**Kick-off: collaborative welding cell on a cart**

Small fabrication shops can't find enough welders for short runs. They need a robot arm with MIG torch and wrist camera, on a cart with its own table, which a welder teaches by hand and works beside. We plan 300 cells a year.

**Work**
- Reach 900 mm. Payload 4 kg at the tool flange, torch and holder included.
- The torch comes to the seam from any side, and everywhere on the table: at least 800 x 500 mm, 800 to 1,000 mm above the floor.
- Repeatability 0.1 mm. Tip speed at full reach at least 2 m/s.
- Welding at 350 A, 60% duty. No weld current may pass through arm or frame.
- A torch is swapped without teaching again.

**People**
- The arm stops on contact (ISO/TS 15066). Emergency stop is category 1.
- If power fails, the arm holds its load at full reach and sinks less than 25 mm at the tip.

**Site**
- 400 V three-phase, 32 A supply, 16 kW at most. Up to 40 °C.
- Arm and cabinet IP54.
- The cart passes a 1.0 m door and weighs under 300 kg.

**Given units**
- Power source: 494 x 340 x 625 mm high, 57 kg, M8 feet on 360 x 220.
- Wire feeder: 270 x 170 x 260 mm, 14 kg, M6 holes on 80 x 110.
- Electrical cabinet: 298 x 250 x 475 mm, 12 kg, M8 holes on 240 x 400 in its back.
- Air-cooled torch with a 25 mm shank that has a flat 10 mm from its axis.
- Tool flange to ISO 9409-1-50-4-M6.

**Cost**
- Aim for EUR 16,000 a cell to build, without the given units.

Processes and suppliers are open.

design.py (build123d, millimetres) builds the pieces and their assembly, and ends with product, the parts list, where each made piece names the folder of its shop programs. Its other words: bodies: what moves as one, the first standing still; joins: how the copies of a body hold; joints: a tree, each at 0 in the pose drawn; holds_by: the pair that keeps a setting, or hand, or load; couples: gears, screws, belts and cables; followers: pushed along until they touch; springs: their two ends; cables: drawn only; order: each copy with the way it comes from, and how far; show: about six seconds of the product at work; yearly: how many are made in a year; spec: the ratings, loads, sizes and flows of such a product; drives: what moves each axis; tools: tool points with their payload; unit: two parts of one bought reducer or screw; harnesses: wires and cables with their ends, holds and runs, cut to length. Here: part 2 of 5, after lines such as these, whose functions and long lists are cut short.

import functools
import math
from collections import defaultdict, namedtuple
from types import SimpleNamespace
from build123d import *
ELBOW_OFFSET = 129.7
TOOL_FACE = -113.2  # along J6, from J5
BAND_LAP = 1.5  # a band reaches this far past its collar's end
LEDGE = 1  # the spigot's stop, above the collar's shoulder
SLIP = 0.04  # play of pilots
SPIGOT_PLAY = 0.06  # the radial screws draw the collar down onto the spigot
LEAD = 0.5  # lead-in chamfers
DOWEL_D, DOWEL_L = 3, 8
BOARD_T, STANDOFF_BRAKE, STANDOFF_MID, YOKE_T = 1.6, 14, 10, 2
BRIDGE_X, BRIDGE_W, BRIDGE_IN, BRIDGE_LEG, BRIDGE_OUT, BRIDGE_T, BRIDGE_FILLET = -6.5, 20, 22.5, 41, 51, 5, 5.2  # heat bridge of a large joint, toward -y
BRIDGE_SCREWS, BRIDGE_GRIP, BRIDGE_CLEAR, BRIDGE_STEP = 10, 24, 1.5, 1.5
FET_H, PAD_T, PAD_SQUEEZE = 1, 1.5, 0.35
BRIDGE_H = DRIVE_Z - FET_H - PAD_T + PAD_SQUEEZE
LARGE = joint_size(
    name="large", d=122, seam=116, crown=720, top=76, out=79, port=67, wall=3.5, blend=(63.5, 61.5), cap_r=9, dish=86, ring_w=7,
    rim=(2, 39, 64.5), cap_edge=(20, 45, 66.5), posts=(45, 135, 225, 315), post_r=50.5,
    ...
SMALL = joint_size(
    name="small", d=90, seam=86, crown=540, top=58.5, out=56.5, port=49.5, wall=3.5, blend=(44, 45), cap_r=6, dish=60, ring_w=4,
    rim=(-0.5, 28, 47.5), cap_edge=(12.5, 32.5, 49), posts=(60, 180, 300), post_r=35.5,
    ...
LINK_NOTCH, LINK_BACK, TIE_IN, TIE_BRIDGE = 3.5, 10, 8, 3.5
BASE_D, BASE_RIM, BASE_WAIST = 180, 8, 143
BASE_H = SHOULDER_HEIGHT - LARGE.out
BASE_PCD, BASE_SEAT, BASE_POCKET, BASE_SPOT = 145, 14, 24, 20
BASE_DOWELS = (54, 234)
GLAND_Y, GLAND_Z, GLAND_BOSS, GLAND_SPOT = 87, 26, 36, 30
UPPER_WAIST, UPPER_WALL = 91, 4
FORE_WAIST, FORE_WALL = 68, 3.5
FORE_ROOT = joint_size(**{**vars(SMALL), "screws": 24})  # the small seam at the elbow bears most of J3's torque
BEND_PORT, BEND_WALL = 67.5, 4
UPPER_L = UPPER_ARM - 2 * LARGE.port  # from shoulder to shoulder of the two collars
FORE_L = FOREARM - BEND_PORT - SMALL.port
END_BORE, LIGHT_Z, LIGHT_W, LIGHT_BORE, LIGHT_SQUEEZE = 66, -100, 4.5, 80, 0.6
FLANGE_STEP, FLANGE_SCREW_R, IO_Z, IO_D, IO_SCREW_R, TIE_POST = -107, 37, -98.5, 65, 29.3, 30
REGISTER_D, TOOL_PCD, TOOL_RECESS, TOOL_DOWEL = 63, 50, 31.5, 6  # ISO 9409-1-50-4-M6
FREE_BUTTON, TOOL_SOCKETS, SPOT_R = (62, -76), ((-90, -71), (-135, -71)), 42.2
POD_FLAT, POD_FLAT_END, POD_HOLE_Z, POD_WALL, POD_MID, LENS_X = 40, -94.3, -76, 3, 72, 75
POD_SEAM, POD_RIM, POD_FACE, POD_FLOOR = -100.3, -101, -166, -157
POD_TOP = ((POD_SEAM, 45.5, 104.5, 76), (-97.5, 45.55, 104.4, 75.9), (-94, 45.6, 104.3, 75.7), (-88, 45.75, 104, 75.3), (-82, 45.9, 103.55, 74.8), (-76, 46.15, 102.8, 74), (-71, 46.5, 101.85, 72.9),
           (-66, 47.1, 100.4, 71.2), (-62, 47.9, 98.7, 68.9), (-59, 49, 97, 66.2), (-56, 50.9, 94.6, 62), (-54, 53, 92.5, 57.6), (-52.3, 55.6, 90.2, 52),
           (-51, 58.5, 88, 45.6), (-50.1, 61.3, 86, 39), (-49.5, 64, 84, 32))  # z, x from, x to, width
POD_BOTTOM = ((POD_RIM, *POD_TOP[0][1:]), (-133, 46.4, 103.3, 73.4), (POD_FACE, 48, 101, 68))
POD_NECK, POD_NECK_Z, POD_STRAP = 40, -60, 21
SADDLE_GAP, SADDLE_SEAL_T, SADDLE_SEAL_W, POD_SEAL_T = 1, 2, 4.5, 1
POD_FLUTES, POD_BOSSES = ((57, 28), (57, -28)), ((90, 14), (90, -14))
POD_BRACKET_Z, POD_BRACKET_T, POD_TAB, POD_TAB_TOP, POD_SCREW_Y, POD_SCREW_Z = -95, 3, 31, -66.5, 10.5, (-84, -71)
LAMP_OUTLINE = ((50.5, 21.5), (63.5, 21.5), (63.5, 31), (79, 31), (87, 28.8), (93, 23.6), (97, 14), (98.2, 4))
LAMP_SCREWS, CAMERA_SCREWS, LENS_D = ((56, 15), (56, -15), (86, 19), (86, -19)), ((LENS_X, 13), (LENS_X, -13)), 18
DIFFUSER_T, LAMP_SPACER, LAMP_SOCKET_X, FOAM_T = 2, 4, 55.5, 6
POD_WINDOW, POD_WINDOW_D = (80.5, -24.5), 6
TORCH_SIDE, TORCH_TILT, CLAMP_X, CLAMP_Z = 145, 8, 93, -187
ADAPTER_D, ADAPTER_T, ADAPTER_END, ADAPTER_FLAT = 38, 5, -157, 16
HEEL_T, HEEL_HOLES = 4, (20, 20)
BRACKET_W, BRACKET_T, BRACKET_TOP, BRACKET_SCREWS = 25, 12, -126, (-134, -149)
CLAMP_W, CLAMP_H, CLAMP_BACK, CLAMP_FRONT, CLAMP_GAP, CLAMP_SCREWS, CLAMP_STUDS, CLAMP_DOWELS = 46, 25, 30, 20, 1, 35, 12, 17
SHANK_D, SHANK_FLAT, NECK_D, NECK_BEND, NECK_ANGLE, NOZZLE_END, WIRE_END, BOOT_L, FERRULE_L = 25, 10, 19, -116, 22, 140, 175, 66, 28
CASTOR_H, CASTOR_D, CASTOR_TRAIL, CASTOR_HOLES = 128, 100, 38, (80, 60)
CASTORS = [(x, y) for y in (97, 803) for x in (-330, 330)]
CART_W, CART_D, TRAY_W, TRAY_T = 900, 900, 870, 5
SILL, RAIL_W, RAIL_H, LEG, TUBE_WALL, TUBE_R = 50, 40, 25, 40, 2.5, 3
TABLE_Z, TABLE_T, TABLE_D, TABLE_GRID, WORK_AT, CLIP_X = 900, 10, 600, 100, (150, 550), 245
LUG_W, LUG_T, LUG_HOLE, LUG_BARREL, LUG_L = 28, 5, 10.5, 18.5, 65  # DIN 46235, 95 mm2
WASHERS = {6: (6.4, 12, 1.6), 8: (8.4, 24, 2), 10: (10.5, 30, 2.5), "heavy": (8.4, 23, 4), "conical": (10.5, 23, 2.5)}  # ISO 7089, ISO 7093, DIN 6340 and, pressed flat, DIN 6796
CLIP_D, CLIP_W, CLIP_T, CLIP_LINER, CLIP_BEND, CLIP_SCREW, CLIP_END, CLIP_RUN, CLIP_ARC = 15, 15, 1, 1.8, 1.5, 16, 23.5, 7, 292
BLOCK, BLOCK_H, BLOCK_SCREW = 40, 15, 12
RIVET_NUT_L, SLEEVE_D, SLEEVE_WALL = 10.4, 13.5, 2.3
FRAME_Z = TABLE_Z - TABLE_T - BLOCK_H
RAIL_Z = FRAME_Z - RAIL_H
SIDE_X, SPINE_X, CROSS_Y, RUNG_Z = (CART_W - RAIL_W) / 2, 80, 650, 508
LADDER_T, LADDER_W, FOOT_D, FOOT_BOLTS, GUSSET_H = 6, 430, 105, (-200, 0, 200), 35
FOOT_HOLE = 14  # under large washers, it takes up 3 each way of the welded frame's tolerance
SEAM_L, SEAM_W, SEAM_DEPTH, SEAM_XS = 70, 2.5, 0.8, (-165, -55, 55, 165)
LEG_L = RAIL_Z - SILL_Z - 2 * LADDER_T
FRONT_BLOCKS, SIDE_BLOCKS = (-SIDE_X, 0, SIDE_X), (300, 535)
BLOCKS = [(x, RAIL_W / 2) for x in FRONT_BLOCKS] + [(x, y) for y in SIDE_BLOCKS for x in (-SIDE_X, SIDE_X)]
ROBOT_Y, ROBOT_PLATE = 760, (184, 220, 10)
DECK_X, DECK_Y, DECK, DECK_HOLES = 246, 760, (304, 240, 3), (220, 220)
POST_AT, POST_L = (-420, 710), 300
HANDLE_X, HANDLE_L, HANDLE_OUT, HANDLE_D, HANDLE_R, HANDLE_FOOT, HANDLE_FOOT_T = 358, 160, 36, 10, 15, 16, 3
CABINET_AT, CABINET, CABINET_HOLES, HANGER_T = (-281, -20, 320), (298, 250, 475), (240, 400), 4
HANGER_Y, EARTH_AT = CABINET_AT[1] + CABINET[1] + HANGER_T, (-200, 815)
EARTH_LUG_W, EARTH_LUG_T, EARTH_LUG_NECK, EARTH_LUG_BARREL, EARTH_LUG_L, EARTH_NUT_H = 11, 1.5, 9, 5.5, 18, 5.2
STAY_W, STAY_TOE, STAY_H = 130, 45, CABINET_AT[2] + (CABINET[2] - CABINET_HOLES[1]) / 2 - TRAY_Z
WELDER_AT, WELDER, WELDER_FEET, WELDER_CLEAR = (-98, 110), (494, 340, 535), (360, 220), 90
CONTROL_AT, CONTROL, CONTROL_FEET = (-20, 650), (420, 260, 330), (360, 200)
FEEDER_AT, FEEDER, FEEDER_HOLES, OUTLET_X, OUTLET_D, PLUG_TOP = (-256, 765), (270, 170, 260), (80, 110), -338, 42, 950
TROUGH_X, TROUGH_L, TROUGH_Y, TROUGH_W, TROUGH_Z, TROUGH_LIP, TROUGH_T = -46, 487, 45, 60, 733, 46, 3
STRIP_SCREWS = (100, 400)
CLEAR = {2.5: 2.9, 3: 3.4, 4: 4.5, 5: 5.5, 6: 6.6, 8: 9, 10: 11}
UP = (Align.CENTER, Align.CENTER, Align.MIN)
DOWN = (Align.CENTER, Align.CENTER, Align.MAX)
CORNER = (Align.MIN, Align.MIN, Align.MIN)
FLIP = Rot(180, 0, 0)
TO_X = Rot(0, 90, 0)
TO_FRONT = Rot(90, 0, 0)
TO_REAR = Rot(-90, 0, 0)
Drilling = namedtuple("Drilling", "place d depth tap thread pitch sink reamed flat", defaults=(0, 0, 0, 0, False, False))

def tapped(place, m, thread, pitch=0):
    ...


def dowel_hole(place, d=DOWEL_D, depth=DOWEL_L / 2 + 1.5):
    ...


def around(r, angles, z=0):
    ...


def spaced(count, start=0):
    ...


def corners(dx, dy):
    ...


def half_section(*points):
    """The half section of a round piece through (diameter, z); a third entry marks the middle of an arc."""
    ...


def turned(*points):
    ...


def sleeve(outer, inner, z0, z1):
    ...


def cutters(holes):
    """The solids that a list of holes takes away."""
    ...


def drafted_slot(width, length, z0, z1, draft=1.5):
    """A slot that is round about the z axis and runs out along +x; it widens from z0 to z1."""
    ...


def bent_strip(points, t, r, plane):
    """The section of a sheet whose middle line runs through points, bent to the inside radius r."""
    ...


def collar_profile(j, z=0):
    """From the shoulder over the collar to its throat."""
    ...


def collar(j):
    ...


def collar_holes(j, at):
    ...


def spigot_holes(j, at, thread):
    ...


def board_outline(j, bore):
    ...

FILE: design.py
def make_encoder_board(j):
    """It reads the motor's ring from above and the output's ring from below."""
    with BuildPart() as board:
        with BuildSketch():
            add(board_outline(j, j.tube[0] + 2))
            if j is LARGE:
                with Locations(BRIDGE * Pos(BRIDGE_LEG - BRIDGE_CLEAR, 0)):  # the heat bridge passes here
                    RectangleRounded(20, BRIDGE_W + 2 * BRIDGE_CLEAR, 1.5, align=(Align.MIN, Align.CENTER), mode=Mode.SUBTRACT)
        extrude(amount=BOARD_T)
    return board.part


BRIDGE = Pos(BRIDGE_X, 0) * Rot(0, 0, -90)
BRIDGE_SCREW_PLACES = [Pos((BRIDGE_LEG + BRIDGE_OUT) / 2, side * BRIDGE_SCREWS / 2) for side in (-1, 1)]


def heat_bridge_holes():
    heads = [p * Pos(0, 0, BRIDGE_H) for p in BRIDGE_SCREW_PLACES]
    return ([Drilling(p, 6.5, BRIDGE_H - BRIDGE_GRIP, flat=True) for p in heads]
            + [Drilling(p * FLIP, CLEAR[3], BRIDGE_GRIP + 1) for p in BRIDGE_SCREW_PLACES])


def make_heat_bridge(stepped=True):
    """It leads the heat of the six MOSFETs from a soft pad under them down into the housing's wall."""
    shelf = BRIDGE_H - BRIDGE_T
    with BuildPart() as bridge:
        with BuildSketch(Plane.XZ) as section:
            Polygon((BRIDGE_LEG, 0), (BRIDGE_OUT, 0), (BRIDGE_OUT, BRIDGE_H), (BRIDGE_IN, BRIDGE_H), (BRIDGE_IN, shelf), (BRIDGE_LEG, shelf), align=None)
            fillet(section.vertices().sort_by_distance((BRIDGE_LEG, shelf))[0], BRIDGE_FILLET)
        extrude(amount=BRIDGE_W / 2, both=True)
        if stepped:  # beside the pad it clears the gate drivers
            with Locations((BRIDGE_IN + BRIDGE_W, 0, BRIDGE_H)):
                Box(BRIDGE_W, BRIDGE_W, BRIDGE_STEP, align=(Align.MIN, Align.CENTER, Align.MAX), mode=Mode.SUBTRACT)
        for hole in cutters(heat_bridge_holes()):
            add(hole, mode=Mode.SUBTRACT)
    return bridge.part


def make_gap_pad():
    with BuildPart() as pad:
        Box(BRIDGE_W, BRIDGE_W, PAD_T, align=UP)
    return pad.part


def socket_place(x, y, angle):
    return Pos(x, y) * Rot(0, 0, angle)


def tie_edge(j, side):
    """Where the bus is tied to the edge of the notch or of the bore; x points into the board."""
    return Pos(j.notch[0], j.notch[1] / 2 - TIE_IN) * Rot(0, 0, 180) if side == "port" else around(j.board_bore / 2, [j.tube_tie])[0]


def make_drive_board(j, pegs=True):
    with BuildPart() as board:
        with BuildSketch():
            add(board_outline(j, j.board_bore))
            with Locations([tie_edge(j, side) * Pos(TIE_BRIDGE, 0) for side in ("port", "tube")]):
                SlotOverall(5.5, 2, rotation=90, mode=Mode.SUBTRACT)
            with Locations(j.camera_tie):
                with GridLocations(0, 4.5, 1, 2):
                    SlotOverall(4.5, 1.5, mode=Mode.SUBTRACT)
        extrude(amount=BOARD_T)
        if pegs:  # of the Micro-Fit 3.0 sockets
            with Locations([socket_place(*j.sockets[name]) * Pos(-4.65, 0) for name in ("port", "tube", "motor")[:2 if j is LARGE else 3]]):
                Hole(1.5)
    return board.part


# ======== Base, arms and elbow

BASE_BOLTS = around(BASE_PCD / 2, spaced(4, 0.5))
GLAND = Pos(0, GLAND_Y, GLAND_Z) * TO_REAR


def base_skin(z0):
    """The flared foot with its bolt pockets and the gland's boss."""
    pocket = drafted_slot(BASE_POCKET, 30, BASE_SEAT + 1.6, BASE_H)
    with BuildPart() as boss:
        with BuildSketch(Plane.XZ):
            with Locations((0, z0)):
                Trapezoid(GLAND_BOSS + 3, GLAND_Z + GLAND_BOSS / 2 - z0, 88, align=(Align.CENTER, Align.MIN))
            fillet(vertices().group_by(Axis.Y)[-1], GLAND_BOSS / 2 - 1)
        extrude(amount=-BASE_D)
        split(bisect_by=Plane((0, GLAND_Y + 2.2, 0), z_dir=(0, -1, -0.03)))
    with BuildPart() as skin:
        revolve(half_section((0, z0), (BASE_D - z0 / 16, z0), (BASE_D - BASE_RIM / 16, BASE_RIM), (BASE_WAIST, (BASE_H + BASE_RIM) / 2, "arc"), (LARGE.seam, BASE_H), (0, BASE_H)), Axis.Z)
        add(boss.part)
        add([p * pocket for p in BASE_BOLTS], mode=Mode.SUBTRACT)
    return skin.part


def base_room():
    boss = drafted_slot(BASE_POCKET + 9, 30, -6, BASE_H + 30, 2)
    with BuildPart() as room:
        revolve(half_section((0, -5), (BASE_D - 14, -5), (BASE_D - 15, BASE_RIM - 2), (BASE_WAIST - 12, BASE_H / 2 + 2, "arc"), (LARGE.seam - 8, BASE_H - 9),
                             (LARGE.throat - 3.4, BASE_H - 6), (LARGE.throat - 4.4, BASE_H + 20), (0, BASE_H + 20)), Axis.Z)
        add([p * boss for p in BASE_BOLTS], mode=Mode.SUBTRACT)
        revolve(half_section((0, -5), (LARGE.throat - 1, -5), (LARGE.throat - 5, BASE_H + 20), (0, BASE_H + 20)), Axis.Z)
    return room.part


def base_holes():
    return ([Drilling(p * Pos(0, 0, BASE_SEAT), CLEAR[10], BASE_SEAT + 1) for p in BASE_BOLTS] + [tapped(GLAND, 20, 26, 1.5)]
            + [dowel_hole(p * FLIP, 6.03, 8) for p in around(BASE_PCD / 2, BASE_DOWELS)] + collar_holes(LARGE, Pos(0, 0, BASE_H)))


def make_base():
    with BuildPart() as base:
        add(base_skin(0))
        add(base_room(), mode=Mode.SUBTRACT)
        Hole(LARGE.throat / 2)
        add(Pos(0, 0, BASE_H) * collar(LARGE))
        with Locations([p * Pos(0, 0, BASE_SEAT) for p in BASE_BOLTS]):
            Cylinder(BASE_SPOT / 2, 5, align=UP, mode=Mode.SUBTRACT)
        with Locations(GLAND):
            Cylinder(GLAND_SPOT / 2, 5, align=UP, mode=Mode.SUBTRACT)
        add(cutters(base_holes()), mode=Mode.SUBTRACT)
    return base.part


def arm_outside(j, length, waist):
    z = j.collar + BAND_LAP
    return [(j.seam, z), (waist, length / 2, "arc"), (j.seam, length - z)]


def arm_inside(j, length, waist, wall):
    """From the far end back: a thick ring under each spigot, an even wall between."""
    z = j.collar + 12
    d = waist + (j.seam - waist) * ((length / 2 - z) / (length / 2 - j.collar)) ** 2 - 2 * wall
    return [(j.throat, length - j.collar - 3), (d, length - z), (waist - 2 * wall, length / 2, "arc"), (d, z), (j.throat, j.collar + 3)]


def spigot_profile(j):
    d = j.bore - SPIGOT_PLAY
    return [(j.throat, LEDGE), (d - 2 * LEAD, LEDGE), (d, LEDGE + LEAD), (d, j.collar + 0.2), (j.collar_d, j.collar + 0.2), (j.collar_d, j.collar + BAND_LAP)]


def arm_holes(j, length, root=None):
    through = (j.bore - j.throat) / 2 + 2
    return spigot_holes(root or j, Pos(), through) + spigot_holes(j, Pos(0, 0, length) * FLIP, through)


def arm_tube(j, length, waist, wall, root=None):
    far = [(d, length - z) for d, z in reversed(spigot_profile(j))]
    with BuildPart() as arm:
        revolve(half_section(*spigot_profile(j), *arm_outside(j, length, waist), *far, *arm_inside(j, length, waist, wall)), Axis.Z)
        add(cutters(arm_holes(j, length, root)), mode=Mode.SUBTRACT)
    return arm.part


def make_upper_arm():
    return arm_tube(LARGE, UPPER_L, UPPER_WAIST, UPPER_WALL)


def make_forearm():
    return arm_tube(SMALL, FORE_L, FORE_WAIST, FORE_WALL, FORE_ROOT)


BEND_IN = Pos(0, 0, -LARGE.out)
BEND_OUT = Pos(BEND_PORT, 0, -ELBOW_OFFSET) * TO_X * Rot(0, 0, 180)


def bend_body(wall=0):
    """Round sections fanned through a quarter turn from J3's output to the forearm, less the wall."""
    drop, sections = ELBOW_OFFSET - LARGE.out, []
    for turn in map(math.radians, range(0, 91, 15)):
        c, s = math.cos(turn), math.sin(turn)
        inner, outer = (Vector(BEND_PORT - (BEND_PORT + side * LARGE.seam / 2) * c, 0, -LARGE.out - (drop + side * SMALL.seam / 2) * s) for side in (-1, 1))
        plane = Plane((inner + outer) / 2, inner - outer, (inner - outer).cross(Vector(0, -1, 0)))
        sections.append(Face(Wire.make_circle((outer - inner).length / 2 - wall, plane)))
    with BuildPart() as body:
        loft(sections)
    return body.part


def bend_room(past):
    """Inside the elbow, with a throat at each end that runs on past the shoulder."""
    with BuildPart() as room:
        add(bend_body(BEND_WALL))
        for place in (BEND_IN, BEND_OUT):
            split(bisect_by=Plane(place).offset(-7), keep=Keep.BOTTOM)
        add(BEND_IN * sleeve(LARGE.throat, 0, -9, past))
        add(BEND_OUT * sleeve(SMALL.throat, 0, -9, past))
    return room.part


def elbow_bend_holes():
    return collar_holes(LARGE, BEND_IN) + collar_holes(FORE_ROOT, BEND_OUT)


def make_elbow_bend():
    with BuildPart() as bend:
        add(bend_body())
        add(bend_room(2), mode=Mode.SUBTRACT)
        add([BEND_IN * collar(LARGE), BEND_OUT * collar(SMALL)])
        add(cutters(elbow_bend_holes()), mode=Mode.SUBTRACT)
    return bend.part


# ======== End module

def on_side(angle, z, r=SPOT_R):
    return Rot(0, 0, angle) * Pos(r, 0, z) * TO_X


END_MODULE = [(END_BORE + 2 * LEAD, LIGHT_Z), (LIGHT_BORE - 0.1, LIGHT_Z), (LIGHT_BORE - 0.1, LIGHT_Z + LIGHT_W), (SMALL.seam, LIGHT_Z + LIGHT_W), (SMALL.seam, -SMALL.out),
              *collar_profile(SMALL, -SMALL.out), (SMALL.throat, -SMALL.out - 7), (END_BORE, -SMALL.out - 7), (END_BORE, LIGHT_Z + LEAD)]
FLANGE_SCREWS = around(FLANGE_SCREW_R, spaced(4, 0.5))
IO_SCREWS = around(IO_SCREW_R, (45, 165, 285))
LAMP_ANGLES = (60, 105, 145, 180, 215, 255, 300)
POD_SCREWS = [Pos(POD_FLAT, y, z) * TO_X for z in POD_SCREW_Z for y in (-POD_SCREW_Y, POD_SCREW_Y)]


def end_module_holes():
    spot = SMALL.seam / 2 - SPOT_R
    return ([Drilling(on_side(*at, SMALL.seam / 2), d, spot, flat=True) for at, d in zip((FREE_BUTTON, *TOOL_SOCKETS), (15, 13, 13))]
            + [tapped(on_side(*FREE_BUTTON), 12, 12, 1)] + [tapped(on_side(*at), 8, 12, 1) for at in TOOL_SOCKETS]
            + [Drilling(on_side(0, POD_HOLE_Z, POD_FLAT), 13, 9)] + [tapped(p, 3, 10.5) for p in POD_SCREWS]
            + [Drilling(on_side(a, LIGHT_Z + 2.9, LIGHT_BORE / 2), 3, 8) for a in LAMP_ANGLES]  # light ways
            + [tapped(p * Pos(0, 0, LIGHT_Z) * FLIP, 4, 10) for p in FLANGE_SCREWS] + collar_holes(SMALL, Pos(0, 0, -SMALL.out)))


def make_end_module():
    with BuildPart() as module:
        revolve(half_section(*END_MODULE), Axis.Z)
        with Locations((POD_FLAT, -20, POD_FLAT_END)):  # flat for the pod's bracket, which ends short of the light ring's seat
            Box(5, 40, POD_TAB_TOP + 1 - POD_FLAT_END, align=CORNER, mode=Mode.SUBTRACT)
        for hole in cutters(end_module_holes()):
            add(hole, mode=Mode.SUBTRACT)
    return module.part


def make_light_ring():
    """Of opal silicone, so that it also seals the flange."""
    with BuildPart() as ring:
        Cylinder(SMALL.seam / 2, LIGHT_W + LIGHT_SQUEEZE, align=UP)
        Hole(LIGHT_BORE / 2)
    return ring.part


TOOL_FLANGE = [(0, TOOL_FACE + 6), (TOOL_RECESS, TOOL_FACE + 6), (TOOL_RECESS, TOOL_FACE + LEAD), (TOOL_RECESS + 2 * LEAD, TOOL_FACE), (REGISTER_D - 2 * LEAD, TOOL_FACE),
               (REGISTER_D, TOOL_FACE + LEAD), (REGISTER_D, FLANGE_STEP), (SMALL.seam - 5, FLANGE_STEP), (SMALL.seam - 1.47, FLANGE_STEP + 0.74, "arc"),
               (SMALL.seam, FLANGE_STEP + 2.5), (SMALL.seam, LIGHT_Z), (END_BORE - SLIP, LIGHT_Z), (END_BORE - SLIP, IO_Z), (53, IO_Z), (53, IO_Z - 2), (0, IO_Z - 2)]
TOOL_BOLTS = around(TOOL_PCD / 2, spaced(4, 0.5))


def tool_flange_holes():
    heads = [p * Pos(0, 0, FLANGE_STEP) * FLIP for p in FLANGE_SCREWS]
    return ([tapped(p * Pos(0, 0, TOOL_FACE) * FLIP, 6, 8.5)._replace(depth=10.2) for p in TOOL_BOLTS] + [dowel_hole(Pos(TOOL_PCD / 2, 0, TOOL_FACE) * FLIP, TOOL_DOWEL, 7)]
            + [Drilling(p, CLEAR[4], 8) for p in heads] + [Drilling(p, 7.5, 3, flat=True) for p in heads] + [tapped(p * Pos(0, 0, IO_Z), 2.5, 5.2) for p in IO_SCREWS])


def make_tool_flange():
    """ISO 9409-1-50-4-M6"""
    with BuildPart() as flange:
        revolve(half_section(*TOOL_FLANGE), Axis.Z)
        for hole in cutters(tool_flange_holes()):
            add(hole, mode=Mode.SUBTRACT)
    return flange.part


def make_io_board():
    with BuildPart() as board:
        Cylinder(IO_D / 2, BOARD_T, align=UP)
        with Locations(IO_SCREWS):
            Hole(1.35)
    return board.part


# ======== Camera pod

POD_BUTTONS = [Pos(POD_MID + 2, 0, POD_TOP[-1][0] - 0.4), Pos(POD_MID, -36.8, -83) * TO_FRONT, Pos(POD_MID, -34.3, -65) * Rot(77, 0, 0)]


def pod_section(z, x0, x1, width, inset=0):
    """Flat toward the wrist and round away from it."""
    points = []
    for turn in map(math.radians, spaced(32)):
        c, s = math.cos(turn), math.sin(turn)
        reach, n = (x1 - POD_MID, 2.6) if c > 0 else (POD_MID - x0, 4.5)
        r = (abs(c) ** n + abs(s) ** n) ** (-1 / n)
        points.append((POD_MID + (reach - inset) * r * c, (width / 2 - inset) * r * s, z))
    return Face(Wire([Edge.make_spline(points, periodic=True, parameters=list(range(33)))]))


def pod_loft(rows, inset=0, shift=0):
    """A loft through rows, less inset all round; its last row moves by shift."""
    first, last = rows[0][0], rows[-1][0]
    start = -math.copysign(0.5, last - first) if inset else 0
    with BuildPart() as body:
        loft([pod_section(z + start + (shift - start) * (z - first) / (last - first), *rest, inset) for z, *rest in rows])
    return body.part


def pod_neck(inset):
    with BuildPart() as neck:
        with BuildSketch(Plane.YZ.offset(30)):
            with Locations((0, POD_SEAM - inset)):
                Trapezoid(POD_NECK + 2 - 2 * inset, POD_NECK_Z - POD_SEAM, 88.5, align=(Align.CENTER, Align.MIN))
            fillet(vertices().group_by(Axis.Y)[-1], 9 - inset)
        extrude(amount=22 + inset)
    return neck.part


def pod_saddle():
    return turned((0, POD_SEAM - 9), (SMALL.seam + 2 * SADDLE_GAP, POD_SEAM - 9), (SMALL.seam + 2 * SADDLE_GAP + 1.4, -40), (0, -40))


def pod_top_body():
    with BuildPart() as strap:  # the sunk panel that carries the buttons
        with BuildSketch(Plane.XZ):
            with Locations((POD_MID + 1, -58)):
                SlotOverall(80, POD_STRAP + 2, rotation=90)
        extrude(amount=50, both=True)
        add(pod_loft(POD_TOP, 0.4, -0.4), mode=Mode.SUBTRACT)
    with BuildPart() as body:
        add(pod_loft(POD_TOP))
        add(strap.part, mode=Mode.SUBTRACT)
        add(pod_neck(0))
        add(pod_saddle(), mode=Mode.SUBTRACT)
    return body.part


def pod_top_room():
    z = POD_BRACKET_Z + POD_BRACKET_T
    boss = turned((2.4, 0), (5.2, 0), (6, 44), (0, 44), (0, 9.5), (2.2, 9.5))  # screw boss
    with BuildPart() as room:
        add(pod_loft(POD_TOP, POD_WALL - 0.4, -POD_WALL - 0.6))
        add(pod_neck(2.5))
        with Locations(Pos(POD_MID, -38.4, z) * Rot(-1, 0, 0)):  # pad for the buttons' threads
            Box(18, 10, 30, align=UP, mode=Mode.SUBTRACT)
        add([Pos(x, y, z) * boss for x, y in POD_FLUTES + POD_BOSSES], mode=Mode.SUBTRACT)
        extrude(pod_section(POD_SEAM - 1, *POD_TOP[0][1:], 1.4), 3.2, dir=(0, 0, 1))  # rebate for the lower shell's lip
    return room.part


def pod_top_holes():
    return [Drilling(p * Pos(0, 0, 1.5), 14.5, 1.5, flat=True) for p in POD_BUTTONS[1:]] + [tapped(p, 12, 5.5, 1) for p in POD_BUTTONS]


def make_pod_top():
    with BuildPart() as shell:
        add(pod_top_body())
        add(pod_top_room(), mode=Mode.SUBTRACT)
        for hole in cutters(pod_top_holes()):
            add(hole, mode=Mode.SUBTRACT)
    return shell.part


def lamp_outline(inset=0):
    with BuildSketch() as outline:
        Polygon(*[(x, -y) for x, y in LAMP_OUTLINE], *reversed(LAMP_OUTLINE), align=None)
        if inset:
            offset(amount=-inset, kind=Kind.INTERSECTION)
        fillet(outline.vertices(), 2.5)
    return outline.sketch


def pod_flutes(width, top):
    return [Pos(x, y) * Rot(0, 0, math.copysign(135, y)) * drafted_slot(width, 15, top, POD_FACE - 2, 0.6) for x, y in POD_FLUTES]


def pod_bottom_body():
    saddle = SMALL.seam + 2 * SADDLE_GAP + 0.2
    with BuildPart() as body:
        add(pod_loft(POD_BOTTOM))
        with BuildSketch(Plane.XY.offset(POD_RIM)):  # the tongue that shuts the neck
            with Locations((SMALL.seam / 2, 0)):
                Rectangle(10, POD_NECK + 2)
        extrude(amount=-2, taper=2)
        add(turned((0, POD_RIM - 5), (saddle + 0.5, POD_RIM - 5), (saddle, POD_RIM + 1), (0, POD_RIM + 1)), mode=Mode.SUBTRACT)
        extrude(pod_section(*POD_BOTTOM[0], 1.6), POD_SEAM + 2 - POD_RIM, dir=(0, 0, 1))
        with Locations([(x, y, POD_RIM) for x, y in POD_FLUTES]):  # posts up to the bracket
            Cone(3.2, 3, POD_BRACKET_Z - POD_RIM, align=UP)
        add(pod_flutes(8, POD_SEAM - 3), mode=Mode.SUBTRACT)
        loft([Pos(0, 0, POD_FLOOR) * lamp_outline(0.2), Pos(0, 0, POD_FACE - 1) * lamp_outline()], ruled=True, mode=Mode.SUBTRACT)
    return body.part


def pod_bottom_room():
    with BuildPart() as room:
        add(pod_loft(((POD_SEAM + 2, *POD_TOP[0][1:]), *POD_BOTTOM[1:]), POD_WALL))
        split(bisect_by=Plane.XY.offset(POD_FLOOR + POD_WALL))
        add(pod_flutes(13, POD_SEAM + 3), mode=Mode.SUBTRACT)
        with Locations([(x, y, POD_FLOOR) for x, y in LAMP_SCREWS]):
            Cone(2.6, 2.4, 7, align=UP, mode=Mode.SUBTRACT)
        for spots, d, z, h in ((((LENS_X, 0),), LENS_D + 0.4, POD_FLOOR, 4), (((LAMP_SOCKET_X, 0),), 8, POD_FLOOR, 4), (CAMERA_SCREWS, CLEAR[2.5], POD_FLOOR, 4),
                               (LAMP_SCREWS, 1.8, POD_FLOOR, 8), (POD_FLUTES, 3.2, POD_SEAM - 3, 9)):
            with Locations([(x, y, z) for x, y in spots]):
                Cone(d / 2, d / 2 + h / 100, h, align=UP)
    return room.part


def make_pod_bottom():
    with BuildPart() as shell:
        add(pod_bottom_body())
        add(pod_bottom_room(), mode=Mode.SUBTRACT)
    return shell.part


def pod_arcs(inset):
    """The pod's section at its seam, in arcs."""
    curve = pod_section(0, *POD_TOP[0][1:], inset).edge()
    with BuildSketch() as section:
        with BuildLine():
            for k in range(24):
                ThreePointArc(*[curve @ ((k + u) / 24) for u in (0, 0.5, 1)])
        make_face()
    return section.sketch


def make_pod_seal():
    """Between the two shells, and between the neck and its tongue"""
    with BuildPart() as seal:
        with BuildSketch():
            add(pod_arcs(0))
            with Locations((SMALL.seam / 2, 0)):
                Rectangle(10, POD_NECK + 2)
            Circle(SMALL.seam / 2 + SADDLE_SEAL_T - 0.3, mode=Mode.SUBTRACT)
            add(pod_arcs(1.55), mode=Mode.SUBTRACT)
        extrude(amount=POD_SEAL_T)
    return seal.part


SADDLE_SEAL_ARC, SADDLE_SEAL_Z = 56, (POD_RIM - 2, POD_NECK_Z)


def make_saddle_seal():
    """A frame that is stuck round the wrist, under the rim of the pod's neck"""
    r, (low, high), w = SMALL.seam / 2, SADDLE_SEAL_Z, SADDLE_SEAL_W
    with BuildPart() as seal:
        for arc, z0, z1, mode in ((SADDLE_SEAL_ARC, low, high, Mode.ADD), (SADDLE_SEAL_ARC - 2 * math.degrees(w / r), low + w, high - w, Mode.SUBTRACT)):
            with BuildSketch(Plane.XZ.rotated((0, 0, (SADDLE_SEAL_ARC - arc) / 2))):
                with Locations((r, z0)):
                    Rectangle(SADDLE_SEAL_T, z1 - z0, align=(Align.MIN, Align.MIN))
            revolve(axis=Axis.Z, revolution_arc=arc, mode=mode)
    return seal.part


POD_TAB_HOLES = [(0, POD_HOLE_Z, 13)] + [(p.position.Y, p.position.Z, CLEAR[3]) for p in POD_SCREWS]
POD_TAB_LINE = [(POD_FLAT + POD_BRACKET_T / 2, POD_TAB_TOP - POD_BRACKET_Z), (POD_FLAT + POD_BRACKET_T / 2, POD_BRACKET_T / 2), (POD_FLAT + 14, POD_BRACKET_T / 2)]


def pod_bracket_outline():
    half = ((51, 22), (55, 31), (61, 32), (82, 28), (95, 16))
    with BuildSketch() as outline:
        Polygon(*[(x, -y) for x, y in half], *reversed(half), align=None)
        fillet(outline.vertices(), 2)
        with Locations((71, 0)):
            RectangleRounded(26, 44, 5, mode=Mode.SUBTRACT)
        with Locations(*POD_BOSSES):
            Circle(1.6, mode=Mode.SUBTRACT)
        with Locations([Pos(x, y) * Rot(0, 0, math.copysign(150, y)) * Pos(4, 0) for x, y in POD_FLUTES]):
            SlotCenterToCenter(8, 3.2, mode=Mode.SUBTRACT)
    return outline.sketch


def make_pod_bracket():
    with BuildPart() as bracket:
        extrude(pod_bracket_outline(), POD_BRACKET_T)
        extrude(bent_strip(POD_TAB_LINE, POD_BRACKET_T, POD_BRACKET_T, Plane.XZ), POD_TAB / 2, both=True)
        for y, z, d in POD_TAB_HOLES:
            with Locations(Pos(POD_FLAT, y, z - POD_BRACKET_Z) * TO_X):
                Cylinder(d / 2, 8, mode=Mode.SUBTRACT)
    return bracket.part


def make_lamp_board():
    with BuildPart() as board:
        extrude(lamp_outline(0.6), BOARD_T)
        for spots, d in ((((LENS_X, 0),), LENS_D + 0.6), (CAMERA_SCREWS, 2.7), (LAMP_SCREWS, 2.7)):
            with Locations(*spots):
                Hole(d / 2)
    return board.part


def make_diffuser():
    with BuildPart() as pane:
        extrude(lamp_outline(0.3), DIFFUSER_T)
        for spots, d in ((((LENS_X, 0),), LENS_D + 0.4), (LAMP_SCREWS, 2.6), ((POD_WINDOW,), POD_WINDOW_D)):
            with Locations(*spots):
                Hole(d / 2)
    return pane.part


def make_pod_window():
    with BuildPart() as pane:
        Cylinder(POD_WINDOW_D / 2 - 0.05, DIFFUSER_T, align=UP)
    return pane.part


def make_diffuser_seal():
    with BuildPart() as seal:
        extrude(lamp_outline(), FOAM_T)
        extrude(lamp_outline(3), FOAM_T, mode=Mode.SUBTRACT)
    return seal.part


def make_lens_seal():
    with BuildPart() as seal:
        Cylinder(LENS_D / 2 + 1.7, FOAM_T, align=UP)
        Hole(LENS_D / 2 - 0.2)
    return seal.part


CAMERA_H = 28


def make_camera():
    with BuildPart() as camera:
        Box(30, 32, CAMERA_H, align=UP)
        fillet(camera.edges().filter_by(Axis.Z), 3)
        with Locations([(x - LENS_X, y) for x, y in CAMERA_SCREWS]):
            Cylinder(1.25, 6, align=UP, mode=Mode.SUBTRACT)
        add(sleeve(LENS_D, LENS_D - 4, POD_FACE - POD_FLOOR - POD_WALL, 0))
    return camera.part


def make_lens():
    with BuildPart() as lens:
        revolve(half_section((0, 0), (LENS_D - 4, 0), (LENS_D - 4, -10), (7, -10.9, "arc"), (0, -11.2)), Axis.Z)
    return lens.part


BUTTON_DEPTH = 14


def make_push_button():
    with BuildPart() as button:
        revolve(half_section((0, -BUTTON_DEPTH), (10, -BUTTON_DEPTH), (10, -5), (12, -5), (12, 0), (14, 0), (14, 0.7), (12, 1.5), (9.4, 1.5), (9.4, 0.5), (8.8, 0.5),
                             (8.8, 1.8), (0, 1.8)), Axis.Z)
    return button.part


def make_tool_socket():
    """An M8 panel socket under its hexagonal sealing cap."""
    with BuildPart() as socket:
        Cylinder(4, 11, align=DOWN)
        with BuildSketch():
            RegularPolygon(5.5, 6, major_radius=False, rotation=30)
        extrude(amount=3.5)
        with Locations(Pos(0, 0, 3.5) * Rot(0, 0, 40)):
            Box(9, 1, 1.6, mode=Mode.SUBTRACT)
    return socket.part


# ======== Torch and its holder

TORCH_ADAPTER = [(0, ADAPTER_END), (ADAPTER_D - 2, ADAPTER_END), (ADAPTER_D, ADAPTER_END + 1), (ADAPTER_D, TOOL_FACE - ADAPTER_T), (REGISTER_D, TOOL_FACE - ADAPTER_T),
                 (REGISTER_D, TOOL_FACE), (TOOL_RECESS - SLIP, TOOL_FACE), (TOOL_RECESS - SLIP, TOOL_FACE + 4), (TOOL_RECESS - 2, TOOL_FACE + 5), (0, TOOL_FACE + 5)]
CLAMP = Pos(CLAMP_X, 0, CLAMP_Z) * Rot(0, TORCH_TILT, 0)
CLAMP_STUD_PLACES = [Pos(-CLAMP_BACK, 0, z) * TO_X for z in (-CLAMP_STUDS / 2, CLAMP_STUDS / 2)]
CLAMP_SCREW_PLACES = [Pos(0, y, 0) * TO_X for y in (-CLAMP_SCREWS / 2, CLAMP_SCREWS / 2)]

CLAMP_DOWEL_PLACES = [Pos(-CLAMP_BACK, y, 0) * TO_X for y in (-CLAMP_DOWELS / 2, CLAMP_DOWELS / 2)]


def torch_adapter_holes():
    return ([Drilling(p * Pos(0, 0, TOOL_FACE), CLEAR[6], ADAPTER_T + 1) for p in TOOL_BOLTS] + [dowel_hole(Pos(TOOL_PCD / 2, 0, TOOL_FACE), TOOL_DOWEL + 0.03, ADAPTER_T + 2)]
            + [tapped(on_side(TORCH_SIDE, z, ADAPTER_FLAT), 6, 13) for z in BRACKET_SCREWS]
            + [tapped(Rot(0, 0, TORCH_SIDE) * p * Pos(0, 0, ADAPTER_END) * FLIP, 5, 10) for p in corners(*HEEL_HOLES)])


def make_torch_adapter():
    """It mates with ISO 9409-1-50-4-M6."""
    with BuildPart() as adapter:
        revolve(half_section(*TORCH_ADAPTER), Axis.Z)
        with Locations(Rot(0, 0, TORCH_SIDE) * Pos(ADAPTER_FLAT + 5, 0, BRACKET_TOP)):
            Box(10, 40, 50, align=DOWN, mode=Mode.SUBTRACT)
        add(cutters(torch_adapter_holes()), mode=Mode.SUBTRACT)
    return adapter.part


def make_heel_plate():
    """It props the bracket's heel, below the adapter's flat."""
    with BuildPart() as plate:
        with BuildSketch():
            RectangleRounded(2 * ADAPTER_FLAT, 2 * ADAPTER_FLAT, 4)
        extrude(amount=HEEL_T)
        with Locations(corners(*HEEL_HOLES)):
            Hole(CLEAR[5] / 2)
    return plate.part


def bracket_outline():
    x, back = ADAPTER_FLAT, ADAPTER_FLAT + BRACKET_T
    low, high = ((CLAMP * Pos(-CLAMP_BACK, 0, z)).position for z in (-CLAMP_H / 2, CLAMP_H / 2))
    with BuildSketch() as outline:
        Polygon((x, BRACKET_TOP), (x, ADAPTER_END - 4), (x + 5, low.Z - 2), (low.X, low.Z), (high.X, high.Z), (high.X - 13, high.Z + 1), (back + 6, low.Z + 11),
                (back, ADAPTER_END), (back, BRACKET_TOP), align=None)
        fillet([v for v in outline.vertices() if v.Y < ADAPTER_END + 1 and v.X < low.X - 1], 6)
    return outline.sketch


def torch_bracket_holes():
    heads = [on_side(0, z, ADAPTER_FLAT + BRACKET_T) for z in BRACKET_SCREWS]
    return ([Drilling(p, CLEAR[6], BRACKET_T + 1) for p in heads] + [Drilling(p, 11, 6, flat=True) for p in heads] + [tapped(CLAMP * p, 5, 10) for p in CLAMP_STUD_PLACES]
            + [dowel_hole(CLAMP * p) for p in CLAMP_DOWEL_PLACES])


def make_torch_bracket():
    with BuildPart() as bracket:
        extrude(Plane.XZ * bracket_outline(), BRACKET_W / 2, both=True)
        for hole in cutters(torch_bracket_holes()):
            add(hole, mode=Mode.SUBTRACT)
    return bracket.part


def clamp_outline(x0, x1):
    with BuildSketch() as outline:
        with Locations(((x0 + x1) / 2, 0)):
            RectangleRounded(x1 - x0, CLAMP_W, 1)
    return outline.sketch


def clamp_saddle_holes():
    floor = CLAMP_BACK - SHANK_FLAT
    heads = [p * Pos(0, 0, floor) for p in CLAMP_STUD_PLACES]
    return ([Drilling(p, 9, floor - 8, flat=True) for p in heads] + [Drilling(p, CLEAR[5], floor + 1) for p in heads]
            + [tapped(p * Pos(0, 0, -CLAMP_GAP / 2), 5, 17) for p in CLAMP_SCREW_PLACES] + [dowel_hole(p * FLIP, DOWEL_D + 0.03) for p in CLAMP_DOWEL_PLACES])


def clamp_cap_holes():
    return [Drilling(p * Pos(0, 0, CLAMP_FRONT), CLEAR[5], CLAMP_FRONT) for p in CLAMP_SCREW_PLACES]


def make_clamp_saddle():
    """With the cap it insulates the torch from the arm. The shank's flat lies on the floor of its seat, so the neck points the same way after every swap."""
    with BuildPart() as saddle:
        extrude(clamp_outline(-CLAMP_BACK, -CLAMP_GAP / 2), CLAMP_H / 2, both=True)
        with BuildSketch():
            RectangleRounded(2 * SHANK_FLAT, SHANK_D + SLIP, 5.2)
        extrude(amount=CLAMP_H / 2, both=True, mode=Mode.SUBTRACT)
        for hole in cutters(clamp_saddle_holes()):
            add(hole, mode=Mode.SUBTRACT)
    return saddle.part


def make_clamp_cap():
    with BuildPart() as cap:
        extrude(clamp_outline(CLAMP_GAP / 2, CLAMP_FRONT), CLAMP_H / 2, both=True)
        Hole(SHANK_D / 2)
        add(cutters(clamp_cap_holes()), mode=Mode.SUBTRACT)
    return cap.part


NECK_TIP = Pos(0, 0, NECK_BEND) * Rot(0, 180 + NECK_ANGLE, 0)
BOOT = Pos(0, 0, 188) * Rot(0, -8, 0)
FERRULE = Pos(0, 0, BOOT_L) * Rot(0, -10, 0)


def pan_head(d):
    """The head of a unit's own cross-recessed screw."""
    with BuildPart() as head:
        revolve(half_section((0, -1), (d, -1), (d, 0.2 * d), (0.65 * d, 0.35 * d), (0, 0.35 * d)), Axis.Z)
        with Locations(around(0, (0, 90), 0.35 * d)):
            Box(0.55 * d, 0.12 * d, 0.4 * d, mode=Mode.SUBTRACT)
    return head.part


def make_torch_neck():
    seat = CLAMP_H / 2 + 0.1
    with BuildPart() as neck:
        with BuildLine():
            FilletPolyline((0, 0, -60), NECK_TIP.position, (NECK_TIP * Pos(0, 0, 52)).position, radius=80)
        with BuildSketch(Plane.XY.offset(-60)):
            Circle(NECK_D / 2)
        sweep()
        revolve(half_section((0, -66), (26, -66), (40, -59), (40, -33), (27, -27), (27, -seat), (SHANK_D, -seat), (SHANK_D, seat), (27, seat), (27, 28), (34, 31),
                             (34, 52), (32.5, 53), (34, 54), (34, 76), (28, 81), (20, 81), (20, 93), (0, 93)), Axis.Z)
        add(NECK_TIP * sleeve(14, 0, 50, 66))
        for flats, z0, z1 in ((37, -66, -27), (32, 28, 52)):  # the union nuts' flats
            with Locations(around(flats / 2, spaced(6, 0.5), z0)):
                Box(5, flats / 2, z1 - z0, align=(Align.MIN, Align.CENTER, Align.MIN), mode=Mode.SUBTRACT)
        with Locations((-SHANK_FLAT, 0)):  # the flat that clocks it
            Box(5, SHANK_D, 2 * seat, align=(Align.MAX, Align.CENTER, Align.CENTER), mode=Mode.SUBTRACT)
    return neck.part


def make_torch_nozzle():
    with BuildPart() as nozzle:
        revolve(half_section((0, 66), (14, 66), (14, 52), (18, 52), (18, 69), (20, 70), (20, 87), (18, 88), (20, 90), (20, NOZZLE_END - 3), (18, NOZZLE_END), (15, NOZZLE_END), (15, 100), (6, 100),
                             (6, NOZZLE_END - 2), (3, NOZZLE_END + 1), (1.2, NOZZLE_END + 1), (1.2, WIRE_END), (0, WIRE_END)), Axis.Z)
        add(Pos(0, -8.8, 59) * TO_FRONT * pan_head(7))  # it locks the nozzle's holder
    return nozzle.part


def make_torch_body():
    with BuildPart() as body:
        with BuildSketch(Plane.XZ) as outline:
            Polygon((-16, 81), (17, 81), (24, 89), (23, 178), (15, 188), (-15, 188), (-21, 178), (-22, 150), (-42, 142), (-42, 106), (-24, 92), align=None)
            fillet(vertices(), 6)
        extrude(amount=19, both=True)
        fillet(body.edges().filter_by(Plane.XZ), 5)
        with BuildSketch(Plane.XZ) as seam:  # between the two shells
            add(outline.sketch_local)
            offset(amount=-0.6, mode=Mode.SUBTRACT)
        extrude(seam.sketch, 0.3, both=True, mode=Mode.SUBTRACT)
        for side in (-1, 1):  # the key's hump narrows from a crease
            with Locations(Pos(-22, side * 19, 120) * Rot(0, 0, side * 20) * Pos(-10, side * 5)):
                Box(40, 10, 80, mode=Mode.SUBTRACT)
        add([Pos(9, -13, z) * TO_FRONT * drafted_slot(9, 20, 0, 7) for z in (100, 172)], mode=Mode.SUBTRACT)  # wells of the shell's screws, open to its back
        add([Pos(9, -13, z) * TO_FRONT * pan_head(7) for z in (100, 172)])
        with Locations(Pos(-32, 0, 146) * Rot(0, -22, 0)):  # the key that inches the wire
            Cylinder(6, 9)
        add([BOOT * sleeve(29, 0, -10, 5), sleeve(20, 0, 80, 94)], mode=Mode.SUBTRACT)
    return body.part


def make_torch_boot():
    with BuildPart() as boot:
        revolve(half_section((0, -10), (29, -10), (29, 5), (23, BOOT_L), (0, BOOT_L)), Axis.Z)
        add(sleeve(25, 0, BOOT_L - 3.5, BOOT_L - 1))  # the band that clamps it
        add(FERRULE * turned((0, -4), (20, -4), (20, 2.5), (22, 3), (22, FERRULE_L - 2), (20, FERRULE_L), (0, FERRULE_L)))
    return boot.part


def make_torch_plug():
    top = PLUG_TOP - FRAME_Z
    with BuildPart() as plug:
        revolve(half_section((0, -12), (24, -12), (24, 0), (OUTLET_D, 0), (OUTLET_D, top - 15), (30, top), (0, top)), Axis.Z)
        add([on_side(angle, z, OUTLET_D / 2 - 0.2) * pan_head(6) for angle, z in ((-55, 16), (-55, top - 22))])
    return plug.part


# ======== Cart

def box_tube(w, h, length, holes=(), seams=()):
    """Along x, about its middle."""
    with BuildPart() as tube:
        with BuildSketch(Plane.YZ):
            RectangleRounded(w, h, TUBE_R)
            RectangleRounded(w - 2 * TUBE_WALL, h - 2 * TUBE_WALL, TUBE_R - TUBE_WALL, mode=Mode.SUBTRACT)
        extrude(amount=length / 2, both=True)
        if holes:
            add(cutters(holes), mode=Mode.SUBTRACT)
        if seams:
            with BuildSketch(Plane.XZ.offset(w / 2)):
                with Locations([(x, z) for x in SEAM_XS for z in seams]):
                    SlotOverall(SEAM_L, SEAM_W)
            extrude(amount=-SEAM_DEPTH, mode=Mode.SUBTRACT)
    return tube.part


def in_wall(places):
    """Holes for rivet nuts"""
    return [Drilling(p, 7, TUBE_WALL + 1, sink=7.9) for p in places]


BLOCK_SCREWS = [Pos(0, -BLOCK_SCREW), Pos(0, BLOCK_SCREW)]
HANDLE_SCREWS = [side * (HANDLE_X + end * HANDLE_L / 2 - HANDLE_FOOT) for side in (-1, 1) for end in (-1, 1)]
DECK_SCREWS = [side * DECK_X + end * DECK_HOLES[0] / 2 for side in (-1, 1) for end in (-1, 1)]
CROSS_X = (SIDE_X + SPINE_X) / 2
TUBES = {
    "front rail": (RAIL_W, RAIL_H, CART_W, in_wall([Pos(x, 0, RAIL_H / 2) * p for x in FRONT_BLOCKS for p in BLOCK_SCREWS] + [Pos(x, -RAIL_W / 2) * TO_FRONT for x in HANDLE_SCREWS])),
    "rear rail": (RAIL_W, RAIL_H, CART_W, in_wall([Pos(x, DECK_Y + DECK_HOLES[1] / 2 - CART_D + RAIL_W / 2, RAIL_H / 2) for x in DECK_SCREWS])),
    "side rail": (RAIL_W, RAIL_H, CART_D - 2 * RAIL_W, in_wall([Pos(y - CART_D / 2, 0, RAIL_H / 2) * p for y in SIDE_BLOCKS for p in BLOCK_SCREWS])),
    "spine rail": (RAIL_W, RAIL_H, CART_D - 2 * RAIL_W, []),
    "cross rail": (RAIL_W, RAIL_H, SIDE_X - SPINE_X - RAIL_W, in_wall([Pos(x - CROSS_X, 0, RAIL_H / 2) for x in DECK_SCREWS[2:]])),
    "leg": (LEG, LEG, LEG_L, []),
    "rung": (LEG, LEG, 2 * SPINE_X - LEG, []),
    "post": (LEG, LEG, POST_L, []),
    "end sill": (SILL, SILL, TRAY_W, [Drilling(Pos(x, 0, SILL / 2), SLEEVE_D, SILL + 1) for x in FOOT_BOLTS]),
    "side sill": (SILL, SILL, CART_D - 2 * SILL, []),
}


TUBE_SEAMS = {"front rail": (TUBE_R + 2 - RAIL_H / 2, RAIL_H / 2 - TUBE_R - 2), "end sill": (SILL / 2 - TUBE_R - 2,)}  # heights of the broken seams over and under a ladder


def make_frame_tube(name):
    return box_tube(*TUBES[name], TUBE_SEAMS.get(name, ()))


def make_sill_sleeve():
    """It keeps a through bolt from crushing the sill"""
    with BuildPart() as tube:
        Cylinder(SLEEVE_D / 2, SILL, align=UP)
        Hole(SLEEVE_D / 2 - SLEEVE_WALL)
    return tube.part


def make_head_plate():
    with BuildPart() as plate:
        Box(LADDER_W, RAIL_W, LADDER_T, align=UP)
        fillet(plate.edges().filter_by(Axis.Z), 2)
    return plate.part


def make_gusset():
    with BuildPart() as gusset:
        with BuildSketch():
            reach = LADDER_W / 2 - SPINE_X - LEG / 2 - 2
            Polygon((0, 0), (0, -GUSSET_H), (4, -GUSSET_H), (reach, -4), (reach, 0), align=None)
        extrude(amount=LADDER_T)
    return gusset.part


def make_foot_plate():
    with BuildPart() as plate:
        with BuildSketch():
            Polygon(*[(s * x, y) for s in (1, -1) for x, y in ((LADDER_W / 2, 0), (LADDER_W / 2, SILL), (LADDER_W / 2 - 25, FOOT_D))[::s]], align=None)
            fillet(vertices(), 3)
            with Locations([(x, SILL / 2) for x in FOOT_BOLTS]):
                Circle(FOOT_HOLE / 2, mode=Mode.SUBTRACT)
            with Locations((0, SILL + 12)):
                with GridLocations(72, 0, 6, 1):
                    SlotOverall(32, 10, mode=Mode.SUBTRACT)
        extrude(amount=LADDER_T)
    return plate.part


CASTOR_BOLTS = [Pos(*at) * p for at in CASTORS for p in corners(*CASTOR_HOLES)]
FOOT_BOLT_PLACES = [Pos(x, y) for y in (SILL / 2, CART_D - SILL / 2) for x in FOOT_BOLTS]
STAY_AT, STAY_BOLTS = Pos(CABINET_AT[0], HANGER_Y), [Pos(x, STAY_TOE - 15) for x in (-40, 40)]
WELDER_MIDDLE = Pos(WELDER_AT[0] + WELDER[0] / 2, WELDER_AT[1] + WELDER[1] / 2)
UNIT_BOLTS = [WELDER_MIDDLE * p for p in corners(*WELDER_FEET)] + [Pos(*CONTROL_AT) * p for p in corners(*CONTROL_FEET)]


def tray_outline():
    with BuildSketch() as outline:
        with Locations((0, CART_D / 2)):
            RectangleRounded(TRAY_W - 16, CART_D - 16, 6)
            with GridLocations(90, 160, 6, 4):  # air for the units
                SlotOverall(60, 12, mode=Mode.SUBTRACT)
        with Locations(CASTOR_BOLTS + UNIT_BOLTS + FOOT_BOLT_PLACES + [STAY_AT * p for p in STAY_BOLTS]):
            Circle(CLEAR[8] / 2, mode=Mode.SUBTRACT)
    return outline.sketch


def make_tray():
    with BuildPart() as tray:
        extrude(tray_outline(), TRAY_T)
    return tray.part


def robot_plate_holes():
    top = Pos(0, 0, ROBOT_PLATE[2])
    return [tapped(top * p, 10, ROBOT_PLATE[2] + 3) for p in BASE_BOLTS] + [dowel_hole(top * p, 6, ROBOT_PLATE[2] + 2) for p in around(BASE_PCD / 2, BASE_DOWELS)]


def make_robot_plate():
    with BuildPart() as plate:
        Box(*ROBOT_PLATE, align=UP)
        fillet(plate.edges().filter_by(Axis.Z), 6)
        add(cutters(robot_plate_holes()), mode=Mode.SUBTRACT)
    return plate.part


def table_holes():
    grid = [Pos(x * TABLE_GRID, (y + 0.5) * TABLE_GRID, TABLE_T) for y in range(6) for x in range(-4, 5) if y in (0, 5) or (x + y) % 2]
    work_lead = [tapped(Pos(*WORK_AT, TABLE_T), 10, TABLE_T + 3), tapped(Pos(CLIP_X, WORK_AT[1] + CLIP_SCREW, TABLE_T), 6, TABLE_T + 2)]
    return [Drilling(Pos(x, y, TABLE_T), CLEAR[5], TABLE_T + 1, sink=11.2) for x, y in BLOCKS] + work_lead + [tapped(p, 6, TABLE_T + 2) for p in grid]


def make_table_top():
    with BuildPart() as table:
        with Locations((0, TABLE_D / 2)):
            Box(CART_W, TABLE_D, TABLE_T, align=UP)
        fillet(table.edges().filter_by(Axis.Z), 6)
        add(cutters(table_holes()), mode=Mode.SUBTRACT)
    return table.part


def make_work_lug():
    with BuildPart() as lug:
        with BuildSketch():
            with Locations((6, 0)):
                RectangleRounded(LUG_W + 12, LUG_W, 6)
        extrude(amount=LUG_T)
        with Locations(Pos(LUG_L, 0, LUG_BARREL / 2 + 0.5) * TO_X):
            Cylinder(LUG_BARREL / 2, LUG_L - 20, align=DOWN)
        Hole(LUG_HOLE / 2)
    return lug.part


EARTH_LUG_MOUTH = Pos(EARTH_LUG_L, 0, EARTH_LUG_BARREL / 2 + 0.2) * TO_X


def make_earth_lug():
    with BuildPart() as lug:
        Cylinder(EARTH_LUG_W / 2, EARTH_LUG_T, align=UP)
        Box(EARTH_LUG_L, EARTH_LUG_BARREL - 1, EARTH_LUG_T, align=(Align.MIN, Align.CENTER, Align.MIN))
        with Locations(EARTH_LUG_MOUTH):
            Cylinder(EARTH_LUG_BARREL / 2, EARTH_LUG_L - EARTH_LUG_NECK, align=DOWN)
        Hole(WASHERS[6][0] / 2)
    return lug.part


def make_clip_band():
    r, b = CLIP_D / 2 + CLIP_LINER + CLIP_T / 2, CLIP_BEND + CLIP_T / 2
    low, up = r + CLIP_T / 2, 1.5 * CLIP_T + 0.2
    fall = math.degrees(math.asin((low - up - b) / (r + b)))
    knee = (r + b) * math.cos(math.radians(fall))
    with BuildPart() as band:
        with BuildLine(Plane.XZ) as path:
            Line((CLIP_END, CLIP_T / 2), (0, CLIP_T / 2))
            CenterArc((0, low), r, -90, -270 - fall)
            CenterArc((knee, up + b), b, 180 - fall, 90 + fall)
            Line((knee, up), (CLIP_END, up))
        with BuildSketch(Plane((CLIP_END, 0, CLIP_T / 2), (0, 1, 0), (-1, 0, 0))):
            Rectangle(CLIP_W, CLIP_T)
        sweep(path=path.line)
        with Locations((CLIP_SCREW, 0)):
            Cylinder(3.2, 10, mode=Mode.SUBTRACT)
        fillet(band.edges().filter_by(Axis.Z).group_by(Axis.X)[-1], 0.4 * CLIP_W)
    return band.part


def make_clip_liner():
    with BuildPart() as liner:
        with BuildSketch(Plane.YZ) as channel:  # it grips the band's edges
            with Locations((0, (CLIP_T + CLIP_LINER - 0.8) / 2)):
                Rectangle(CLIP_W + 2.4, CLIP_T + CLIP_LINER + 0.8)
            with Locations((0, CLIP_T / 2)):
                Rectangle(CLIP_W + 0.1, CLIP_T + 0.1, mode=Mode.SUBTRACT)
            with Locations((0, -0.5)):
                Rectangle(CLIP_W - 4, 1.2, mode=Mode.SUBTRACT)
        extrude(amount=CLIP_RUN)
        revolve(channel.sketch, Axis((0, 0, CLIP_D / 2 + CLIP_LINER + CLIP_T), (0, 1, 0)), CLIP_ARC)
        split(bisect_by=Plane.XY)
    return liner.part


def table_block_holes():
    heads = [p * Pos(0, 0, BLOCK_H) for p in BLOCK_SCREWS]
    return [tapped(Pos(0, 0, BLOCK_H), 5, BLOCK_H + 3)] + [Drilling(p, CLEAR[5], BLOCK_H + 1) for p in heads] + [Drilling(p, 10, 9, flat=True) for p in heads]


def make_table_block():
    """It keeps the weld current out of the frame."""
    with BuildPart() as block:
        Box(BLOCK, BLOCK, BLOCK_H, align=UP)
        for hole in cutters(table_block_holes()):
            add(hole, mode=Mode.SUBTRACT)
    return block.part


def make_deck_plate():
    with BuildPart() as plate:
        Box(*DECK, align=UP)
        fillet(plate.edges().filter_by(Axis.Z), 5)
        with Locations(corners(*DECK_HOLES)):
            Hole(CLEAR[5] / 2)
        with Locations((FEEDER_AT[0] + DECK_X, FEEDER_AT[1] - DECK_Y)):
            with Locations(corners(*FEEDER_HOLES)):
                Hole(CLEAR[6] / 2)
            with Locations((OUTLET_X - FEEDER_AT[0], 0)):
                Hole(OUTLET_D / 2 + 3)
    return plate.part


CABINET_BOLTS = [Pos(CABINET_AT[0], CABINET_AT[2] + CABINET[2] / 2) * p for p in corners(*CABINET_HOLES)]


def stay_outline():
    """The upright part; its slots take up the welded frame's tolerance."""
    half = ((STAY_W / 2, 15), (STAY_W / 2, 40), (CABINET_HOLES[0] / 2 + 16, STAY_H - 16), (CABINET_HOLES[0] / 2 + 16, STAY_H + 16))
    with BuildSketch() as outline:
        Polygon(*half, *[(-x, z) for x, z in reversed(half)], align=None)
        fillet([v for v in outline.vertices() if v.Y > 20], 5)
        with Locations([(x * CABINET_HOLES[0] / 2, STAY_H) for x in (-1, 1)]):
            SlotCenterToCenter(3, CLEAR[8], rotation=90, mode=Mode.SUBTRACT)
    return outline.sketch


def make_cabinet_stay():
    """It ties the cabinet's foot to the tray"""
    t = HANGER_T
    with BuildPart() as stay:
        extrude(Plane.XZ * stay_outline(), t, dir=(0, 1, 0))
        extrude(bent_strip([(t / 2, 20), (t / 2, t / 2), (STAY_TOE, t / 2)], t, t, Plane.YZ), STAY_W / 2, both=True)
        with Locations(STAY_BOLTS):
            Hole(CLEAR[8] / 2)
    return stay.part


def make_cabinet_hanger():
    left, right, foot = CABINET_AT[0] - CABINET[0] / 2 + 5, CABINET_AT[0] + CABINET[0] / 2 - 5, CABINET_AT[2] + 15
    with BuildPart() as plate:
        with BuildSketch():
            Polygon((left, foot), (right, foot), (right, RAIL_Z - 75), (15 - SPINE_X, RAIL_Z - 30), (15 - SPINE_X, RAIL_Z), (-SIDE_X - 15, RAIL_Z), (left, RAIL_Z - 75), align=None)
            fillet(vertices(), 2)
            with Locations((CABINET_AT[0], CABINET_AT[2] + CABINET[2] / 2)):
                RectangleRounded(190, 350, 15, mode=Mode.SUBTRACT)
            with Locations(CABINET_BOLTS):
                Circle(CLEAR[8] / 2, mode=Mode.SUBTRACT)
        extrude(amount=HANGER_T)
    return plate.part


TROUGH_LINE = [(TROUGH_T / 2, TROUGH_LIP), (TROUGH_T / 2, TROUGH_T / 2), (TROUGH_W - TROUGH_T / 2, TROUGH_T / 2), (TROUGH_W - TROUGH_T / 2, RAIL_Z - TROUGH_Z)]


def make_trough():
    with BuildPart() as trough:
        extrude(bent_strip(TROUGH_LINE, TROUGH_T, TROUGH_T, Plane.YZ), TROUGH_L, dir=(1, 0, 0))
        with Locations([(x, TROUGH_W / 2) for x in STRIP_SCREWS]):
            Hole(CLEAR[5] / 2)
    return trough.part


def make_handle():
    with BuildPart() as handle:
        with BuildLine():
            FilletPolyline(*[(x * HANDLE_L / 2, 0, z * HANDLE_OUT) for x, z in ((-1, 0), (-1, 1), (1, 1), (1, 0))], radius=HANDLE_R)
        with BuildSketch():
            with Locations((-HANDLE_L / 2, 0)):
                Circle(HANDLE_D / 2)
        sweep()
    return handle.part


def make_handle_foot():
    with BuildPart() as foot:
        with BuildSketch():
            with Locations((HANDLE_FOOT / 2, 0)):
                SlotCenterToCenter(HANDLE_FOOT, 18)
            Circle(CLEAR[5] / 2, mode=Mode.SUBTRACT)
        extrude(amount=HANDLE_FOOT_T)
    return foot.part


def make_tube_plug(w, h):
    with BuildPart() as plug:
        with BuildSketch():
            RectangleRounded(w, h, TUBE_R)
        extrude(amount=2)
        with BuildSketch():
            RectangleRounded(w - 2 * TUBE_WALL, h - 2 * TUBE_WALL, 1)
        extrude(amount=-6)
    return plug.part


def make_castor_fork():
    axle = CASTOR_D / 2 - CASTOR_H
    with BuildPart() as fork:
        with BuildSketch(Plane.XZ):
            Polygon((32, -13), (-CASTOR_TRAIL - 60, -13), (-CASTOR_TRAIL - 60, -20), (-CASTOR_TRAIL - 22, -26), (-CASTOR_TRAIL - 12, axle - 12), (-CASTOR_TRAIL + 10, axle - 12), (32, -24), align=None)
        extrude(amount=20.5, both=True)
        with Locations((0, 0, -15.5)):
            Box(250, 36, 100, align=DOWN, mode=Mode.SUBTRACT)
        Cylinder(32, 13, align=DOWN)
        with BuildSketch():
            RectangleRounded(100, 85, 7.5)
            with Locations(corners(*CASTOR_HOLES)):
                Circle(CLEAR[8] / 2, mode=Mode.SUBTRACT)
        extrude(amount=-3)
        with Locations(Pos(-CASTOR_TRAIL, 0, axle) * TO_FRONT):
            Cylinder(5, 45)
    return fork.part


def make_castor_wheel():
    with BuildPart() as wheel:
        Cylinder(CASTOR_D / 2, 32)
        fillet(wheel.edges().filter_by(GeomType.CIRCLE), 5)
        Cylinder(11, 35.6)
        Hole(5.1)
    return wheel.part


# ======== Units in the cart

def make_cabinet():
    w, d, h = CABINET
    with BuildPart() as cabinet:
        for y, depth, less in ((0, 18, 0), (18, 3, 8), (21, 14, 0), (35, d - 35, 3)):  # door, seal, gutter, body
            with BuildSketch(Plane.XZ.offset(-y)):
                with Locations((0, h / 2)):
                    RectangleRounded(w - less, h - less, 4)
            extrude(amount=-depth)
        fillet(cabinet.faces().sort_by(Axis.Y)[0].edges(), 2.5)
        gland = Pos(-90, 55, 1.5) * FLIP  # a spare gland, shut
        add(gland * turned((0, 0), (22, 0), (22, 36), (19, 42, "arc"), (12, 45), (0, 45)))
        for z, height in ((0, 7), (20, 14)):
            with BuildSketch(Plane(gland).offset(z)):
                RegularPolygon(12.5, 6, major_radius=False)
            extrude(amount=height)
        with Locations([Pos(0, d, h / 2) * TO_FRONT * p for p in corners(*CABINET_HOLES)]):
            Cylinder(4, 14, align=UP, mode=Mode.SUBTRACT)
    return cabinet.part


def make_cabinet_latch():
    with BuildPart() as latch:
        Box(6, 30, 52, align=(Align.MAX, Align.MIN, Align.CENTER))
        fillet(latch.edges().filter_by(Axis.X), 4)
    return latch.part
